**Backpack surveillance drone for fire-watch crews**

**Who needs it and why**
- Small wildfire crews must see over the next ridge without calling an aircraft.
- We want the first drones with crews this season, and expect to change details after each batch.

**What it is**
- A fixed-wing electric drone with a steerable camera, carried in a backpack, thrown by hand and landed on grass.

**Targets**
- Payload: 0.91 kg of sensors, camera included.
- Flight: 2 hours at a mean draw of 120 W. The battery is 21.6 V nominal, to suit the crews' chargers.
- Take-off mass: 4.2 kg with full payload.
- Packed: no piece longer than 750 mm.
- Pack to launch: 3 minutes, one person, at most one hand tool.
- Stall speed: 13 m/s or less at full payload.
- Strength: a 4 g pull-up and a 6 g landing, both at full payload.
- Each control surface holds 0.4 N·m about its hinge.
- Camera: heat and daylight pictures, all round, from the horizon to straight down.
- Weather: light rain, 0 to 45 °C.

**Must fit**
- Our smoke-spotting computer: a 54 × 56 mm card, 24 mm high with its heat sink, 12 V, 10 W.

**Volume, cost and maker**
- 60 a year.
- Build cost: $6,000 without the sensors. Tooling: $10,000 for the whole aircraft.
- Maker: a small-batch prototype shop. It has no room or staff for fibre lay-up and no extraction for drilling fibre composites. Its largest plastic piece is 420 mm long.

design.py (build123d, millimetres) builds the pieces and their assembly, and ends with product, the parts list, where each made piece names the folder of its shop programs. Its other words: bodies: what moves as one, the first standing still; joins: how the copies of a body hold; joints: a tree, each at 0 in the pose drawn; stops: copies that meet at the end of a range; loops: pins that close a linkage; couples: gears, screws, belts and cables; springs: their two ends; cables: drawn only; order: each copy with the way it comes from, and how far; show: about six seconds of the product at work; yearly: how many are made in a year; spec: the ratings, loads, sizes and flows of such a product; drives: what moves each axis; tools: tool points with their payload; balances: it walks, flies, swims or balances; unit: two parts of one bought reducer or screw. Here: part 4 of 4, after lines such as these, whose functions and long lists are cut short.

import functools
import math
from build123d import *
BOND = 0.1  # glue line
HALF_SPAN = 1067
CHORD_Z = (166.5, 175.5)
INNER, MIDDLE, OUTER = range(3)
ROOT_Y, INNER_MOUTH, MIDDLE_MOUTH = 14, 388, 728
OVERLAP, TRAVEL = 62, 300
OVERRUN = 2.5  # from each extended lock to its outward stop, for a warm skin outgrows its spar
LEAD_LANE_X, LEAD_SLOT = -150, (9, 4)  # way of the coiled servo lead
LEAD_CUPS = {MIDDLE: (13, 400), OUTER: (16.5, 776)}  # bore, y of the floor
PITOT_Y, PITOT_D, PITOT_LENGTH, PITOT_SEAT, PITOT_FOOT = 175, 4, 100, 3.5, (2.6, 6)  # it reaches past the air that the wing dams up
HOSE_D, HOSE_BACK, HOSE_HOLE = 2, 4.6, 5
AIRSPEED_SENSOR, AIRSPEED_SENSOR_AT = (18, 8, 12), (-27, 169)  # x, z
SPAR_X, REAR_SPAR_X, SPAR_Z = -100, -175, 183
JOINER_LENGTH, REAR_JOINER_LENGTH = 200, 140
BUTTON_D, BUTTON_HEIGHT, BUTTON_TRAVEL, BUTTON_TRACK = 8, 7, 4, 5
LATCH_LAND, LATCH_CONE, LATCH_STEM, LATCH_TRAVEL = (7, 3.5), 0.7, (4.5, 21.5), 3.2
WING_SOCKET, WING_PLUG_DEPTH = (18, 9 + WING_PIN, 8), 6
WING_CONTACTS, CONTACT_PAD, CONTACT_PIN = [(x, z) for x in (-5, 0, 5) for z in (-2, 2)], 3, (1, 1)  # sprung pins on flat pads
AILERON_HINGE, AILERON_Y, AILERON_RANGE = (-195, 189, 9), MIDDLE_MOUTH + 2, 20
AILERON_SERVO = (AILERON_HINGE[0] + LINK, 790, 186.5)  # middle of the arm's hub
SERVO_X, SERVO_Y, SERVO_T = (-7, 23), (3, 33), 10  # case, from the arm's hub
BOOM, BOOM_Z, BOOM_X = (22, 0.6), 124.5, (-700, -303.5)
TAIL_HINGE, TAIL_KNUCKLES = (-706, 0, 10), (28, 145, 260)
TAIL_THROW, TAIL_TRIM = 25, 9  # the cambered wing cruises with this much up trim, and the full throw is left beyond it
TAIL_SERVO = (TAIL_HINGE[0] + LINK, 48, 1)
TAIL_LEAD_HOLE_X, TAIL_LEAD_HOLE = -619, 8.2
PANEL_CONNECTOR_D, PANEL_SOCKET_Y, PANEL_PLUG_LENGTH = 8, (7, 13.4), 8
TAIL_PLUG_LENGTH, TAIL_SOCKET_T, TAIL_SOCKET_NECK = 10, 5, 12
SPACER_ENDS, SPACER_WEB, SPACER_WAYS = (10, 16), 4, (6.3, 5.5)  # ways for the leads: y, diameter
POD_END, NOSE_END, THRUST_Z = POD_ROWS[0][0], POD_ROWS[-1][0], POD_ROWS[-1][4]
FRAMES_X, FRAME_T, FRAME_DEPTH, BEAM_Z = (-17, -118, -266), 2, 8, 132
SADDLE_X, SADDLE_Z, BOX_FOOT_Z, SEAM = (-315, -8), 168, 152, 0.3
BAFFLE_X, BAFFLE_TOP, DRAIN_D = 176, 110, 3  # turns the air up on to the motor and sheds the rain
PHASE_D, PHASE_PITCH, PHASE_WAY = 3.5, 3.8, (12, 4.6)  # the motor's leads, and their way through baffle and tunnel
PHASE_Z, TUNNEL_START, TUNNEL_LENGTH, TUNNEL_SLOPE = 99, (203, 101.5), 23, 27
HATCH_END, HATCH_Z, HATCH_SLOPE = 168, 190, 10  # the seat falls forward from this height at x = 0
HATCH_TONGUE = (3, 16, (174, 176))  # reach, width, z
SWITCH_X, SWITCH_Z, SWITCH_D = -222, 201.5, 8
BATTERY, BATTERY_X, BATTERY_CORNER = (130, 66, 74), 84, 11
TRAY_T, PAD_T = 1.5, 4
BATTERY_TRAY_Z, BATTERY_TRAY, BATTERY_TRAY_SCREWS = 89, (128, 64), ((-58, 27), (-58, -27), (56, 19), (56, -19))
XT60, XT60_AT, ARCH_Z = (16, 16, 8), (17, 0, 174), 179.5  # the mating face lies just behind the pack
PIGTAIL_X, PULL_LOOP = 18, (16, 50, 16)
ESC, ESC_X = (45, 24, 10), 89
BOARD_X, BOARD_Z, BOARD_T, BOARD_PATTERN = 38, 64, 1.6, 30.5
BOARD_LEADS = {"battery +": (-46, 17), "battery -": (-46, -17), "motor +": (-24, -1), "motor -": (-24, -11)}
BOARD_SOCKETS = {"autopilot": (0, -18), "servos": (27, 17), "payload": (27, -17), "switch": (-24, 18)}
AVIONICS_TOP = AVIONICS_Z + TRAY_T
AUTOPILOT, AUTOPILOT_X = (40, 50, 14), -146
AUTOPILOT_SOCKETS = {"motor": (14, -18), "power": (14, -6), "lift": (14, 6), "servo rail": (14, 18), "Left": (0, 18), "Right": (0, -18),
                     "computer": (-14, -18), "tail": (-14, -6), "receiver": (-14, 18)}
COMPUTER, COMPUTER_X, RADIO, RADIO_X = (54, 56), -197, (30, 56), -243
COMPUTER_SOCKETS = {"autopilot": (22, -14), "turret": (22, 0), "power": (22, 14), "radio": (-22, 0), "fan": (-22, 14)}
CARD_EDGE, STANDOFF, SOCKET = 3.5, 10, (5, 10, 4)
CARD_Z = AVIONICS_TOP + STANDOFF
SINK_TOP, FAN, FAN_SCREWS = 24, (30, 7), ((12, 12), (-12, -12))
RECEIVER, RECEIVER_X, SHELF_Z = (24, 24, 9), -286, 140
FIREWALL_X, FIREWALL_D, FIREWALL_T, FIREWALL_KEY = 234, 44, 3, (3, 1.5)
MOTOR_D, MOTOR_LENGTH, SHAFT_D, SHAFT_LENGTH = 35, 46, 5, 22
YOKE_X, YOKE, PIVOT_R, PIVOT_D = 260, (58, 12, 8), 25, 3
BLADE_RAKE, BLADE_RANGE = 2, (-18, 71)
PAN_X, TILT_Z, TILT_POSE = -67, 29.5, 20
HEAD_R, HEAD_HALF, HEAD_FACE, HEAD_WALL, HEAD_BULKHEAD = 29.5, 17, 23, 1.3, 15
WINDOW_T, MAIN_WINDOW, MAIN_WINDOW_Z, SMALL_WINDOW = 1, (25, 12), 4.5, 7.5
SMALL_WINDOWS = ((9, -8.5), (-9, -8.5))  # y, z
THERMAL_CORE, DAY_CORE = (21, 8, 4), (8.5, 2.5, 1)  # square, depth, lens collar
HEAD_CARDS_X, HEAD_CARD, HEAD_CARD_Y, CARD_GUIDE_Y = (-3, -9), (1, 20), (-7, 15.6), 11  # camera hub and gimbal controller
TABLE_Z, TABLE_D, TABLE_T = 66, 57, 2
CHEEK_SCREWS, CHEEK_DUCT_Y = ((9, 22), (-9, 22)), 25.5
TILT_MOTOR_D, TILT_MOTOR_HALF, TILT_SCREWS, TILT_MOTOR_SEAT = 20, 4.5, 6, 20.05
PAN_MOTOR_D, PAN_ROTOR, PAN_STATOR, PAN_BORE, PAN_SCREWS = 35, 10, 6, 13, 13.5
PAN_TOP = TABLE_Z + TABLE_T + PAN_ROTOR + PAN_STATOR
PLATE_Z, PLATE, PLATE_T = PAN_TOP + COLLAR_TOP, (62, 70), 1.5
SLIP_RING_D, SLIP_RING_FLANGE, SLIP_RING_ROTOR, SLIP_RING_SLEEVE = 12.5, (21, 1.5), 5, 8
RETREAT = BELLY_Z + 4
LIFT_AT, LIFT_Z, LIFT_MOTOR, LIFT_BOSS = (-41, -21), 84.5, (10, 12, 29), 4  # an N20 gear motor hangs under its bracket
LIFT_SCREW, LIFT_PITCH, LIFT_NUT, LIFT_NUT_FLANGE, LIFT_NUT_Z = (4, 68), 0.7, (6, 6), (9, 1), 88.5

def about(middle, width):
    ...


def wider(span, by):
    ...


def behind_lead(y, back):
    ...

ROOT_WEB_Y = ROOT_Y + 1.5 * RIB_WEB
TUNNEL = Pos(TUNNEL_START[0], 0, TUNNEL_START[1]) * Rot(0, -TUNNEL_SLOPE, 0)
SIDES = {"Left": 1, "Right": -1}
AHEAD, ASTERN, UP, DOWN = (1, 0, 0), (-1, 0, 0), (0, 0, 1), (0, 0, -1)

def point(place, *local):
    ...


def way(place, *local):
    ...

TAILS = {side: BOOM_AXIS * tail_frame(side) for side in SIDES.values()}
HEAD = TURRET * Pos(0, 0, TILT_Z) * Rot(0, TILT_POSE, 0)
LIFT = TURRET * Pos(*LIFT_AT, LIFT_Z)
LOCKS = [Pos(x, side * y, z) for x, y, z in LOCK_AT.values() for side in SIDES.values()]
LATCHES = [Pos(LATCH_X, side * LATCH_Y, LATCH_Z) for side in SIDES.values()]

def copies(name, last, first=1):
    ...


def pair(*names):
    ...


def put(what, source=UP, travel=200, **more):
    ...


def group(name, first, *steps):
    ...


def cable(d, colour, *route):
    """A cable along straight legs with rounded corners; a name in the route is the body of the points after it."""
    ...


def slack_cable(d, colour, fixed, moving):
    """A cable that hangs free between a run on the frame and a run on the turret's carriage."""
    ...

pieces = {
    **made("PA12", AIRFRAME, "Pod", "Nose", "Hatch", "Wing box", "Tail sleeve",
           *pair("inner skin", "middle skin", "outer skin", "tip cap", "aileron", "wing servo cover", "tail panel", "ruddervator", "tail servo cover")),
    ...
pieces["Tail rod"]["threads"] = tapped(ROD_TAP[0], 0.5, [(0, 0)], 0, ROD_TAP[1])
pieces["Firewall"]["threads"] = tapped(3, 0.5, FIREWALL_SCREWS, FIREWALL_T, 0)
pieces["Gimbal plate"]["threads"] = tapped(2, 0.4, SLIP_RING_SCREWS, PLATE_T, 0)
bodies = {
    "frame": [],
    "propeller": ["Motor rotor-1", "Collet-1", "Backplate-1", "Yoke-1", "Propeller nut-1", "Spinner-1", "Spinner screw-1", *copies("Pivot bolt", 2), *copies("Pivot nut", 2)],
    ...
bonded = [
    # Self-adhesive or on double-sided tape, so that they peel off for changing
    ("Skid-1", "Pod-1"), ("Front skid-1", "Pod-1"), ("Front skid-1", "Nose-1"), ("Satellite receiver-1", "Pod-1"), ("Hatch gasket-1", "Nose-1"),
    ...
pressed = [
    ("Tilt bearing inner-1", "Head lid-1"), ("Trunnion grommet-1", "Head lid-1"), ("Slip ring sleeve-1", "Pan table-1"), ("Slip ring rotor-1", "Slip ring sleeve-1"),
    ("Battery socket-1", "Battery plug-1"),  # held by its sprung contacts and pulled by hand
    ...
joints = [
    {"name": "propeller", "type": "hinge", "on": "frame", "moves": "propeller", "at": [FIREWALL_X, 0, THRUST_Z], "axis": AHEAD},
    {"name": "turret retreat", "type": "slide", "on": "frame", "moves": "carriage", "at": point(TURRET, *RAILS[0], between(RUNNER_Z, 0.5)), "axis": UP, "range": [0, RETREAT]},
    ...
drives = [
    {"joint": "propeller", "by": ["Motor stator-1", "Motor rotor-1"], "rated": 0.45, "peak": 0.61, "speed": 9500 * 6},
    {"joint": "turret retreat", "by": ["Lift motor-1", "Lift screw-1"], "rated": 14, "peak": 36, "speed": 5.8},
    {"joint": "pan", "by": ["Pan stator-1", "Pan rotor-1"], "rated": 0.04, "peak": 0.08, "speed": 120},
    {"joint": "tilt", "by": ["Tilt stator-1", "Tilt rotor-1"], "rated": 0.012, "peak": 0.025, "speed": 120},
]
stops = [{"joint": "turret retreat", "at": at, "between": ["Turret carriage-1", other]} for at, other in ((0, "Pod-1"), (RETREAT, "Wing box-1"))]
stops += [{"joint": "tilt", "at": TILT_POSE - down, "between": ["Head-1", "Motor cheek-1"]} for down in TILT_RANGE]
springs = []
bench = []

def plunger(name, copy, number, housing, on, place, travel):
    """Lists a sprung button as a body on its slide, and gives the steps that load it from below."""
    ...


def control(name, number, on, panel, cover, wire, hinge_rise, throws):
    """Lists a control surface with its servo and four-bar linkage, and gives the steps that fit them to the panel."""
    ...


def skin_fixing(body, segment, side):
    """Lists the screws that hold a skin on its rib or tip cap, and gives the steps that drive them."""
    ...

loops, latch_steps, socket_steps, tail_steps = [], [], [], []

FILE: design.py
for k, (hand, side) in enumerate(SIDES.items(), 1):
    name = hand.lower()
    inner, middle, outer = (f"{name} {segment}" for segment in ("inner", "middle", "outer"))
    skin, rib, wiper = ({body: f"{body.capitalize()} {piece}-1" for body in (inner, middle, outer)} for piece in ("skin", "rib", "wiper"))
    spar, rear_spar, plug = ({inner: f"Inner {piece}-{k}", middle: f"Middle {piece}-{k}"} for piece in ("spar", "rear spar", "spar plug"))
    bush, cap, connector, panel = f"Spar bush-{k}", f"{hand} tip cap-1", f"Wing plug-{k}", f"{hand} tail panel-1"
    stop, stop_screws, bush_screws = f"Spar stop-{k}", copies("Stop screw", 2 * k, 2 * k - 1), copies("Bush screw", 2 * k, 2 * k - 1)
    probe, sensor = (["Airspeed probe-1"], ["Airspeed sensor-1"]) if side > 0 else ([], [])
    outboard, inboard = (0, side, 0), (0, -side, 0)
    for body in (inner, middle):
        bodies[body] = [skin[body], rib[body], wiper[body], spar[body], rear_spar[body], plug[body]]
        bonded += [(wiper[body], skin[body]), (spar[body], rib[body]), (rear_spar[body], rib[body]), (plug[body], spar[body])]
    bodies[inner] += [connector, *probe, *sensor]
    bodies[middle] += [bush, *bush_screws, stop, *stop_screws]
    bodies[outer] = [rib[outer], cap]
    bodies[f"{name} blade"] = [f"Propeller blade-{k}"]
    bonded += [(connector, rib[inner]), (rib[outer], skin[outer]), (f"Panel socket-{k}", "Tail sleeve-1"),
               *((f"{piece}-{k}", panel) for piece in ("Tail rod", "Tail dowel", "Panel plug"))]
    joints += [
        {"name": f"{name} wing", "type": "slide", "on": "frame", "moves": inner, "at": [SPAR_X, side * ROOT_Y, SPAR_Z], "axis": outboard,
         "range": [0, JOINER_LENGTH / 2], "comes_out": True, "after": {f"{name} latch": LATCH_TRAVEL}, "holds_by": [f"Root latch-{k}", rib[inner]]},
        {"name": f"{middle} slide", "type": "slide", "on": inner, "moves": middle, "at": [SPAR_X, side * INNER_MOUTH, SPAR_Z], "axis": inboard,
         "range": [-OVERRUN, TRAVEL], "after": {f"{middle} lock": BUTTON_TRAVEL}, "holds_by": [f"Lock button-{k}", skin[inner]]},
        {"name": f"{outer} slide", "type": "slide", "on": middle, "moves": outer, "at": [SPAR_X, side * MIDDLE_MOUTH, SPAR_Z], "axis": inboard,
         "range": [-OVERRUN, TRAVEL], "after": {f"{outer} lock": BUTTON_TRAVEL}, "holds_by": [f"Lock button-{k + 2}", skin[middle]]},
        {"name": f"{name} blade fold", "type": "hinge", "on": "propeller", "moves": f"{name} blade", "at": [YOKE_X, side * PIVOT_R, THRUST_Z],
         "axis": [0, 0, side], "range": BLADE_RANGE, "holds_by": "load"},
    ]
    stops += [
        {"joint": f"{name} wing", "at": 0, "between": [rib[inner], "Wing box-1"]},
        {"joint": f"{middle} slide", "at": -OVERRUN, "between": [bush, plug[inner]]},
        {"joint": f"{middle} slide", "at": TRAVEL, "between": [rib[middle], rib[inner]]},
        {"joint": f"{outer} slide", "at": -OVERRUN, "between": [rib[outer], stop]},
        {"joint": f"{outer} slide", "at": TRAVEL, "between": [rib[outer], rib[middle]]},
        {"joint": f"{name} blade fold", "at": BLADE_RANGE[0], "between": [f"Propeller blade-{k}", "Yoke-1"]},
    ]
    latch_steps += plunger(f"{name} latch", f"Root latch-{k}", k + 4, "Wing box-1", "frame", LATCHES[k - 1], LATCH_TRAVEL)
    middle_lock = plunger(f"{middle} lock", f"Lock button-{k}", k, rib[middle], middle, LOCKS[k - 1], BUTTON_TRAVEL)
    outer_lock = plunger(f"{outer} lock", f"Lock button-{k + 2}", k + 2, rib[outer], outer, LOCKS[k + 1], BUTTON_TRAVEL)
    aileron_steps = control(f"{name} aileron", k, outer, skin[outer], f"{hand} wing servo cover-1", f"Aileron wire-{k}", AILERON_HINGE[1] - AILERON_SERVO[2],
                            [-AILERON_RANGE, AILERON_RANGE])
    rudder_steps = control(f"{name} ruddervator", k + 2, "frame", panel, f"{hand} tail servo cover-1", f"Tail wire-{k}", TAIL_HINGE[1] - TAIL_SERVO[2],
                           [-TAIL_THROW, TAIL_THROW + TAIL_TRIM])
    along_panel, against_panel = way(TAILS[side], *outboard), way(TAILS[side], *inboard)
    bench += [
        group(f"{outer} root", rib[outer], *outer_lock),
        group(f"{middle} root", rib[middle], *middle_lock, put([spar[middle], rear_spar[middle]], outboard, 60), put(plug[middle], outboard, 30)),
        group(f"{inner} root", rib[inner], put([spar[inner], rear_spar[inner], connector, *sensor], outboard, 30), put(bush, outboard, 60), put(plug[inner], outboard, 30)),
        group(f"{middle} shell", skin[middle], put(wiper[middle], outboard, 20)),
        group(f"{inner} shell", skin[inner], put(wiper[inner], outboard, 20),
              *[put(piece, path=[[-PITOT_LENGTH - 20, 0, 0], [0, -200, 0]]) for piece in probe]),
        group(f"{name} wing", skin[outer], *aileron_steps, put(f"@{outer} root", inboard, 90),
              put(f"@{middle} shell", outboard, 730, aside={f"Lock button-{k + 2}": [0, 0, -BUTTON_TRAVEL]}),
              put(f"@{middle} root", inboard, 420), *skin_fixing(middle, MIDDLE, side),
              put(stop, outboard, 350), put(stop_screws, outboard, 350), put(cap, outboard, 30), *skin_fixing(outer, OUTER, side),
              put(f"@{inner} root", inboard, 80), put(bush_screws, inboard, 20),
              put(f"@{inner} shell", outboard, 1060, aside={f"Lock button-{k}": [0, 0, -BUTTON_TRAVEL]}), *skin_fixing(inner, INNER, side)),
        group(f"{name} tail", panel, put([f"Tail rod-{k}", f"Tail dowel-{k}", f"Panel plug-{k}"], against_panel, 160), *rudder_steps),
    ]
    socket_steps.append(put(f"Panel socket-{k}", along_panel, 20))
    tail_steps += [put(f"@{name} tail", along_panel, 60), put(f"Tail screw-{k}", against_panel, 30)]

order = [
    {"put": ["Pod-1"]},
    put(copies("Frame insert", 4)), put(copies("Turret rail", 2)), put("Skid-1", DOWN, 20),
    put("Boom socket-1", ASTERN, 100), put("Tail socket-1", ASTERN, 100), put("Satellite receiver-1"),
    group("nose", "Nose-1", put(copies("Nose insert", 5)), put("Battery plug-1", ASTERN, 40), put("Hatch gasket-1")),
    put("@nose", AHEAD, 40), put("Front skid-1", DOWN, 20),
    group("motor", "Firewall-1", put(["Motor stator-1", "Motor rotor-1"], ASTERN, 40), put(copies("Motor screw", 4), AHEAD, 40)),
    put("@motor", path=[[-45, 0, 0], [0, 0, -5], [-65, 0, 0], [0, 0, 105]]), put(copies("Firewall screw", 4), AHEAD, 40),
    put("Power board-1", path=[[0, 0, 40], [40, 0, 0], [0, 0, 120]]), put(copies("Board screw", 4)),
    group("battery floor", "Battery tray-1", put("Motor controller-1", DOWN, 20)),
    put("@battery floor"), put(copies("Tray screw", 4)), put("Battery pad-1"),
    group("avionics", "Avionics tray-1", put(copies("Standoff", 8)), put(copies("Standoff screw", 8), DOWN, 20), put(["Computer-1", "Radio-1"]),
          put(copies("Card screw", 8)), put("Fan-1"), put(copies("Fan screw", 2)), put(copies("Antenna", 2)), put("Autopilot pad-1"), put("Autopilot-1")),
    put("@avionics"), put(copies("Tray screw", 8, 5)),
    group("camera head", "Head-1", put(["Tilt rotor-1", "Tilt stator-1"], (0, 1, 0), 20), put(copies("Tilt rotor screw", 2), (0, -1, 0), 50),
          *[put(name, path=[way(HEAD, -9, 0, 0), [0, -50, 0]]) for name in (*copies("Daylight camera", 2), "Thermal camera-1")], put(["Camera hub-1", "Gimbal controller-1"], (0, -1, 0), 50),
          put(["Thermal window-1", *copies("Daylight window", 2)], way(HEAD, *AHEAD), 20), put("Head lid-1", (0, -1, 0), 20), put(copies("Lid screw", 3), (0, -1, 0), 20),
          put("Trunnion grommet-1", (0, -1, 0), 20), put(["Tilt bearing inner-1", "Tilt bearing outer-1"], (0, -1, 0), 20), put("Bearing cheek-1", (0, -1, 0), 20),
          put("Motor cheek-1", (0, 1, 0), 20), put(copies("Tilt stator screw", 2), (0, 1, 0), 20)),
    group("turret", "Pan table-1", put("Slip ring sleeve-1"), put(["Pan rotor-1", "Pan stator-1"]), put(copies("Pan rotor screw", 4), DOWN, 20), put("@camera head", DOWN, 20),
          put(copies("Cheek screw", 4)), put("Collar-1"), put("Gimbal plate-1"), put(copies("Pan stator screw", 4)), put(["Slip ring-1", "Slip ring rotor-1"]),
          put(copies("Slip ring screw", 2))),
    group("carriage", "Turret carriage-1", put(copies("Damper insert", 4)), put(copies("Damper", 4))),
    group("lift", "Lift bracket-1", put(["Lift motor-1", "Lift screw-1"], DOWN, 80), put(copies("Lift motor screw", 2)), put("Lift nut-1")),
    put("@lift", path=[[0, 0, 30], [15, 0, 0], [0, 0, 130]]), put(copies("Bracket screw", 2)),
    put("@carriage"), put("@turret"), put(copies("Damper screw", 4)),
    group("wing box", "Wing box-1", *latch_steps, put(["Joiner-1", "Rear joiner-1", "Wing socket-1"], (0, 1, 0)), put("Wing socket-2", (0, -1, 0)), put("Arming switch-1"),
          put("Switch nut-1", DOWN, 70)),
    put("@wing box"), put(copies("Wing box screw", 3)),
    *bench,
    # The sockets' leads are drawn forward through boom and spacer, and soldered to the tail plug before it goes in
    group("tail", "Boom-1", put("Tail sleeve-1", ASTERN, 250), *socket_steps, put("Boom spacer-1", AHEAD, 80), put("Boom peg-1"), put("Tail plug-1", AHEAD, 30), *tail_steps),
    put("@tail", ASTERN, 100), put("Boom washer-1"), put("Boom screw-1"),
    *[put(f"@{hand.lower()} wing", (0, side, 0), 120, aside={f"Root latch-{k}": [0, 0, -LATCH_TRAVEL]}) for k, (hand, side) in enumerate(SIDES.items(), 1)],
    group("blades", "Yoke-1", *[step for k, side in enumerate(SIDES.values(), 1) for step in (
        put(f"Propeller blade-{k}", (0, side, 0), 20), put(f"Pivot bolt-{k}", (0, 0, side), 30), put(f"Pivot nut-{k}", (0, 0, -side), 20))]),
    *[put(name, AHEAD, 50) for name in ("Collet-1", "Backplate-1", "@blades", "Propeller nut-1", "Spinner-1", "Spinner screw-1")],
    # The straps are laid under the tray before it is screwed down, and only closed here
    put("Battery-1"), {"put": copies("Strap", 2), "in_place": "threaded"}, put("Battery socket-1", path=[[10, 0, 0], [0, 0, 60]]),
    put("Hatch-1", path=[[-2.6, 0, 0.1], [0, 0, 60]], turn={"at": [HATCH_END, 0, HATCH_TONGUE[2][1] + 6], "axis": [0, 1, 0], "angle": 7}), put("Hatch screw-1"),
]

# Supply rails: battery 21.6 V (25.2 V full), 33 A peak, fused at 40 A: XT60 (isolates all), 12 AWG pair, power board and its shunt.
#   Always live, behind a 1 A fuse: 5 V 2 A to the autopilot (with current and voltage sense), which feeds receiver and airspeed sensor.
# The latching arming switch works the board's two high-side transistors, which feed every drive:
#   12 AWG pair, 40 A controller with its limit set to 30 A, three motor phases with 3.5 mm bullet plugs;
#   behind a 3 A fuse, 7.4 V 5 A to the autopilot's servo rail: the four servos (1 A each at peak) by the wing, tail and panel connectors, and the turret's lift (0.7 A);
#   behind a 2 A fuse, 12 V 2 A to the computer, which feeds its fan, the radio, the pan motor and, through the slip ring, the tilt motor and the camera hub.
# The hub makes 5 V for the cameras and the gimbal controller, and puts all three pictures on one USB pair.
# The gimbal and lift motors carry their own drivers and encoders; the gimbal controller steadies pan and tilt from its gyros, over a serial line in the same leads.
BOARD_TOP, PLUG_Z, ESC_Z = BOARD_Z + BOARD_T, XT60_AT[2], BATTERY_TRAY_Z - 3.5
LOOM_Z, RING_Z = 118, PLATE_Z + PLATE_T + SLIP_RING_FLANGE[1]
ESC_ENDS, HUB_FACE, SENSOR_Y = about(ESC_X, ESC[0]), HEAD_CARDS_X[0] + 2.5, ROOT_WEB_Y + 3.5


def rising(origin_x, spot, z0, z1):
    """The foot and the top of a lead that stands on a socket."""
    return [(origin_x + spot[0], spot[1], z) for z in (z0, z1)]


def from_autopilot(socket, z=LOOM_Z):
    return rising(AUTOPILOT_X, AUTOPILOT_SOCKETS[socket], AVIONICS_TOP + PAD_T + AUTOPILOT[2] + SOCKET[2], z)


def from_computer(socket, z=LOOM_Z):
    return rising(COMPUTER_X, COMPUTER_SOCKETS[socket], CARD_Z + BOARD_T + SOCKET[2], z)


def beside_turret(y, z):
    return [(FRAMES_X[1] + 4, y, z), (FRAMES_X[0] - 12, y, z)]


def to_board(socket):
    return rising(BOARD_X, BOARD_SOCKETS[socket], BOARD_TOP, BOARD_TOP + 16)[::-1]


cables = [
    *[cable(4, colour, (BATTERY_X + PIGTAIL_X, y, PLUG_Z), (BATTERY_X, y, PLUG_Z), (66, 4 * y, PLUG_Z + 2), (48, y, PLUG_Z), (XT60_AT[0] + XT60[0], y, PLUG_Z))
      for colour, y in (("red", 3.6), ("black", -3.6))],
    *[cable(4, colour, *rising(BOARD_X, BOARD_LEADS[f"battery {pole}"], BOARD_TOP, LOOM_Z), (-12, 2.4 * y, BOX_FOOT_Z - 8), (-12, 2.4 * y, PLUG_Z), (XT60_AT[0] - XT60[0], y, PLUG_Z))
      for pole, colour, y in (("+", "red", 3.6), ("-", "black", -3.6))],
    *[cable(4, colour, *rising(BOARD_X, BOARD_LEADS[f"motor {pole}"], BOARD_TOP, ESC_Z), (ESC_ENDS[0], y, ESC_Z))
      for pole, colour, y in (("+", "red", 4), ("-", "black", -4))],
    *[cable(PHASE_D, colour, (ESC_ENDS[1], y, ESC_Z), (153, y, ESC_Z), (BAFFLE_X - 4, y, PHASE_Z), point(TUNNEL, -5, y, 0), point(TUNNEL, TUNNEL_LENGTH + 4.5, y, 0),
            (FIREWALL_X - 3, y, THRUST_Z - MOTOR_D / 2 - 0.2))
      for colour, y in (("red", PHASE_PITCH), ("blue", 0), ("black", -PHASE_PITCH))],
    cable(2, "white", *from_autopilot("motor", LOOM_Z - 6), *beside_turret(-46, LOOM_Z - 6), (8, -21, ESC_Z), (40, -19, ESC_Z), (ESC_ENDS[0], -9, ESC_Z)),
    cable(3, "black", *from_autopilot("power"), *beside_turret(-41, LOOM_Z), (-2, -25, BOARD_TOP + 16), (12, -19, BOARD_TOP + 16), *to_board("autopilot")),
    cable(3, "red", *from_autopilot("servo rail"), *beside_turret(46, LOOM_Z), (-2, 25, BOARD_TOP + 16), (10, 14, BOARD_TOP + 16), *to_board("servos")),
    cable(3, "red", *from_computer("power", LOOM_Z + 6), *beside_turret(41, LOOM_Z + 6), (-2, 21, ESC_Z + 3), (8, 10, BOARD_TOP + 16), (52, 10, BOARD_TOP + 15), *to_board("payload")),
    cable(2, "white", *rising(SWITCH_X, (0, 0), SWITCH_Z - 14, BEAM_Z + 8), (-160, 36, BEAM_Z + 4), *beside_turret(46, LOOM_Z + 6), (-2, 30, ESC_Z + 10), *to_board("switch")),
    *[cable(1.2, colour, *[(x, y + beside, z) for x, y, z in from_autopilot("lift", LOOM_Z - 12 + beside)],
            *rising(FRAMES_X[1] - 3.5, (0, LIFT_AT[1] - beside), LOOM_Z - 12 + beside, TABLE_Z), point(LIFT, -LIFT_MOTOR[0] / 2, -beside, TABLE_Z - LIFT_Z))
      for colour, beside in (("white", 1.3), ("red", 0), ("black", -1.3))],
    cable(1.2, "red", *from_computer("fan", CARD_Z + SINK_TOP + 3), (COMPUTER_X - FAN[0] / 2, 10, CARD_Z + SINK_TOP + 3)),
    cable(2.5, "grey", *from_autopilot("computer", LOOM_Z - 6), (-159, -36, LOOM_Z - 6), (-178, -36, LOOM_Z - 6), *from_computer("autopilot", LOOM_Z - 6)[::-1]),
    cable(1.8, "grey", *from_computer("radio", LOOM_Z - 14), *rising(RADIO_X, (11, 0), LOOM_Z - 14, CARD_Z + BOARD_T + SOCKET[2])),
    # The turret's lead leaves the frame at the height of mid-stroke, so both ends of its retreat ask the same length; the pan motor's branches off at the slip ring
    slack_cable(2.4, "black", [*from_computer("turret", BEAM_Z - 3), *[(x, y, BEAM_Z - 3) for x, y in ((-150, 26), (-124, 38), (-108, 44), (-108, 31))]],
                [*[(PAN_X + x, y, RING_Z + z) for x, y, z in ((-41, 17, 4), (-39, 10, 4), (-22, 6, 4), (-11, 3, 8))], *rising(PAN_X, (0, 0), RING_Z + 8, RING_Z)]),
    cable(1.5, "black", "carriage", *rising(PAN_X, (-4, -2), RING_Z, RING_Z + 5), *rising(PAN_X, (-PAN_MOTOR_D / 2 - 6.5, 0), RING_Z + 5, PAN_TOP - 4.5),
          (PAN_X - PAN_MOTOR_D / 2, 0, PAN_TOP - 4.5)),
    cable(3.4, "orange", *from_autopilot("tail", BOOM_Z), (-250, 0, BOOM_Z), (BOOM_X[1] + 2 * TAIL_SOCKET_T, 0, BOOM_Z)),
    cable(2.5, "grey", *from_autopilot("receiver"), (-200, 26, LOOM_Z), *rising(RECEIVER_X, (0, 26), LOOM_Z, SHELF_Z + 3), (RECEIVER_X, RECEIVER[1] / 2, SHELF_Z + 3)),
    cable(1.2, "black", "fork", (PAN_X, 1, TABLE_Z + 0.5), (PAN_X, 1, TABLE_Z - 4), (PAN_X, CHEEK_DUCT_Y - 0.5, TABLE_Z - 4), (PAN_X, CHEEK_DUCT_Y - 0.5, TILT_Z + TILT_MOTOR_D / 2)),
    cable(1.2, "black", "fork", (PAN_X, -1, TABLE_Z + 0.5), (PAN_X, -1, TABLE_Z - 4), (PAN_X, -CHEEK_DUCT_Y, TABLE_Z - 4), (PAN_X, -CHEEK_DUCT_Y, TILT_Z),
          "head", point(HEAD, 0, -13, 0), point(HEAD, HUB_FACE - 1, HEAD_CARD_Y[0], 0)),
    *[cable(0.6, "orange", "head", point(HEAD, HUB_FACE, y / 2, -5), point(HEAD, 1.5, y / 2, z), point(HEAD, HEAD_BULKHEAD - sum(DAY_CORE[1:]), y, z - 2)) for y, z in SMALL_WINDOWS],
    cable(0.6, "orange", "head", point(HEAD, HUB_FACE, 0, MAIN_WINDOW_Z), point(HEAD, HEAD_BULKHEAD - sum(THERMAL_CORE[1:]), 0, MAIN_WINDOW_Z)),
    cable(0.6, "orange", "head", *[point(HEAD, x, -4, 0) for x in wider(HEAD_CARDS_X[::-1], -HEAD_CARD[0] / 2)]),
    # The probe's two hoses lie in the leading edge, ahead of the way that the middle segment sweeps
    *[cable(HOSE_D, "white", "left inner", behind_lead(PITOT_Y - PITOT_FOOT[1] / 2, HOSE_BACK) + (0, 0, dz), behind_lead(SENSOR_Y, HOSE_BACK) + (0, 0, dz),
            (AIRSPEED_SENSOR_AT[0] + AIRSPEED_SENSOR[0] / 2, SENSOR_Y, CHORD_Z[0] + dz)) for dz in about(0, HOSE_D + BOND)],
    cable(1.2, "grey", "left inner", *[(x, SENSOR_Y, AIRSPEED_SENSOR_AT[1]) for x in (AIRSPEED_SENSOR_AT[0] - AIRSPEED_SENSOR[0] / 2, SPAR_X - 15)],
          (LEAD_LANE_X + WING_SOCKET[0] / 2, SENSOR_Y, SPAR_Z)),
]
for hand, side in SIDES.items():
    name, tail = hand.lower(), TAILS[side]
    socket_y = side * (ROOT_Y - WING_SOCKET[1] / 2)
    (_, middle_floor), (_, outer_floor) = LEAD_CUPS.values()
    servo_x, servo_y, servo_z = AILERON_SERVO
    cables += [
        cable(2.8, "orange", *from_autopilot(hand), *rising(LEAD_LANE_X, (0, socket_y), BEAM_Z + 10, SPAR_Z - WING_SOCKET[2] / 2)),
        # The aileron lead is a cord with two coils, 11.4 across and 75 long when closed, each of which shrinks into its cup; drawn straight
        cable(2.4, "orange", f"{name} inner", (LEAD_LANE_X, side * (ROOT_Y + WING_PLUG_DEPTH), SPAR_Z), f"{name} middle", (LEAD_LANE_X, side * middle_floor, SPAR_Z),
              f"{name} outer", (LEAD_LANE_X, side * (outer_floor + 2), SPAR_Z), (servo_x + 12, side * (servo_y + SERVO_Y[0]), servo_z - 1)),
        cable(2, "orange", *[(x, side * SPACER_WAYS[0], BOOM_Z) for x in (BOOM_X[1] - TAIL_PLUG_LENGTH, -420)], (-480, side * 5, BOOM_Z), (-570, side * 1.2, BOOM_Z - 7.5), (-609, side * 1.2, BOOM_Z - 7.5),
              point(tail, TAIL_LEAD_HOLE_X, side * 2, 0), point(tail, TAIL_LEAD_HOLE_X, side * PANEL_SOCKET_Y[0], 0)),
        cable(2, "orange", *[point(tail, TAIL_LEAD_HOLE_X, side * y, 0) for y in (PANEL_SOCKET_Y[1] + CONTACT_PIN[1] + PANEL_PLUG_LENGTH, 28)],
              point(tail, TAIL_SERVO[0] + 18, side * (TAIL_SERVO[1] + SERVO_Y[0]), 0)),
    ]


def both(joint, left, right=None):
    return {f"left {joint}": left, f"right {joint}": left if right is None else right}


def telescoping(segment, to):
    """Press the lock, slide the segment, and the lock springs into its other hole."""
    return [{"move": both(f"{segment} {joint}", value), "seconds": seconds} for joint, value, seconds in (("lock", BUTTON_TRAVEL, 0.1), ("slide", to, 0.5), ("lock", 0, 0.1))]


product = {
    "name": "Backpack fixed-wing surveillance drone",
    "yearly": 60,
    "pieces": pieces,
    "bodies": bodies,
    "joins": [*([a, b, "glue"] for a, b in bonded), *([a, b, "press"] for a, b in pressed),
              ["Collet-1", "Motor rotor-1", "clamp"],  # the propeller nut draws the backplate onto the slit taper
              *([strap, held, "tie"] for strap in copies("Strap", 2) for held in ("Battery-1", "Battery tray-1"))],
    "joints": joints,
    "stops": stops,
    "loops": loops,
    "couples": [{"follows": "lift screw", "drive": "turret retreat", "ratio": -360 / LIFT_PITCH, "between": ["Lift screw-1", "Lift nut-1"], "unit": True}],
    "springs": springs,
    "drives": drives,
    "tools": [{"on": "Gimbal plate-1", "at": [PAN_X, 0, PLATE_Z], "payload_kg": 0.91},  # the whole sensor payload, of which this turret is 0.2 kg
              {"on": "Thermal window-1", "at": point(HEAD, HEAD_FACE, 0, MAIN_WINDOW_Z), "payload_kg": 0}],
    "balances": True,
    "cables": cables,
    "order": order,
    "show": [
        *telescoping("outer", TRAVEL), *telescoping("middle", TRAVEL), *telescoping("middle", 0), *telescoping("outer", 0),
        {"move": {"propeller": 1080, **both("aileron", 20, -20), **both("ruddervator", 25, -25), "pan": -110, "tilt": -45}, "seconds": 1.3, "steady": True},
        {"move": {"propeller": 2520, **both("aileron", -20, 20), **both("ruddervator", -25, 25), "pan": 80, "tilt": 20}, "seconds": 1.7, "steady": True},
        {"move": {"propeller": 3240, **both("aileron", 0), **both("ruddervator", 0), "pan": 0, "tilt": 0}, "seconds": 0.9, "steady": True},
        {"move": {"turret retreat": RETREAT, **both("blade fold", 65)}, "seconds": 0.5},
    ],
    "spec": {"grams": 4200, "size": [None, 2 * HALF_SPAN, None], "volts": 21.6, "watts": 120, "run_hours": 2,
             # Lift on each wing skin in a 4 g pull-up at 5.3 kg, and the rated moment of each control surface
             "loads": [*({"on": f"{name} skin-1", "newtons": lift, "way": UP} for segment, lift in (("inner", 43), ("middle", 35), ("outer", 26)) for name in pair(segment)),
                       *({"joint": name.lower(), "newton_metres": 0.4} for name in pair("aileron", "ruddervator"))]},
}
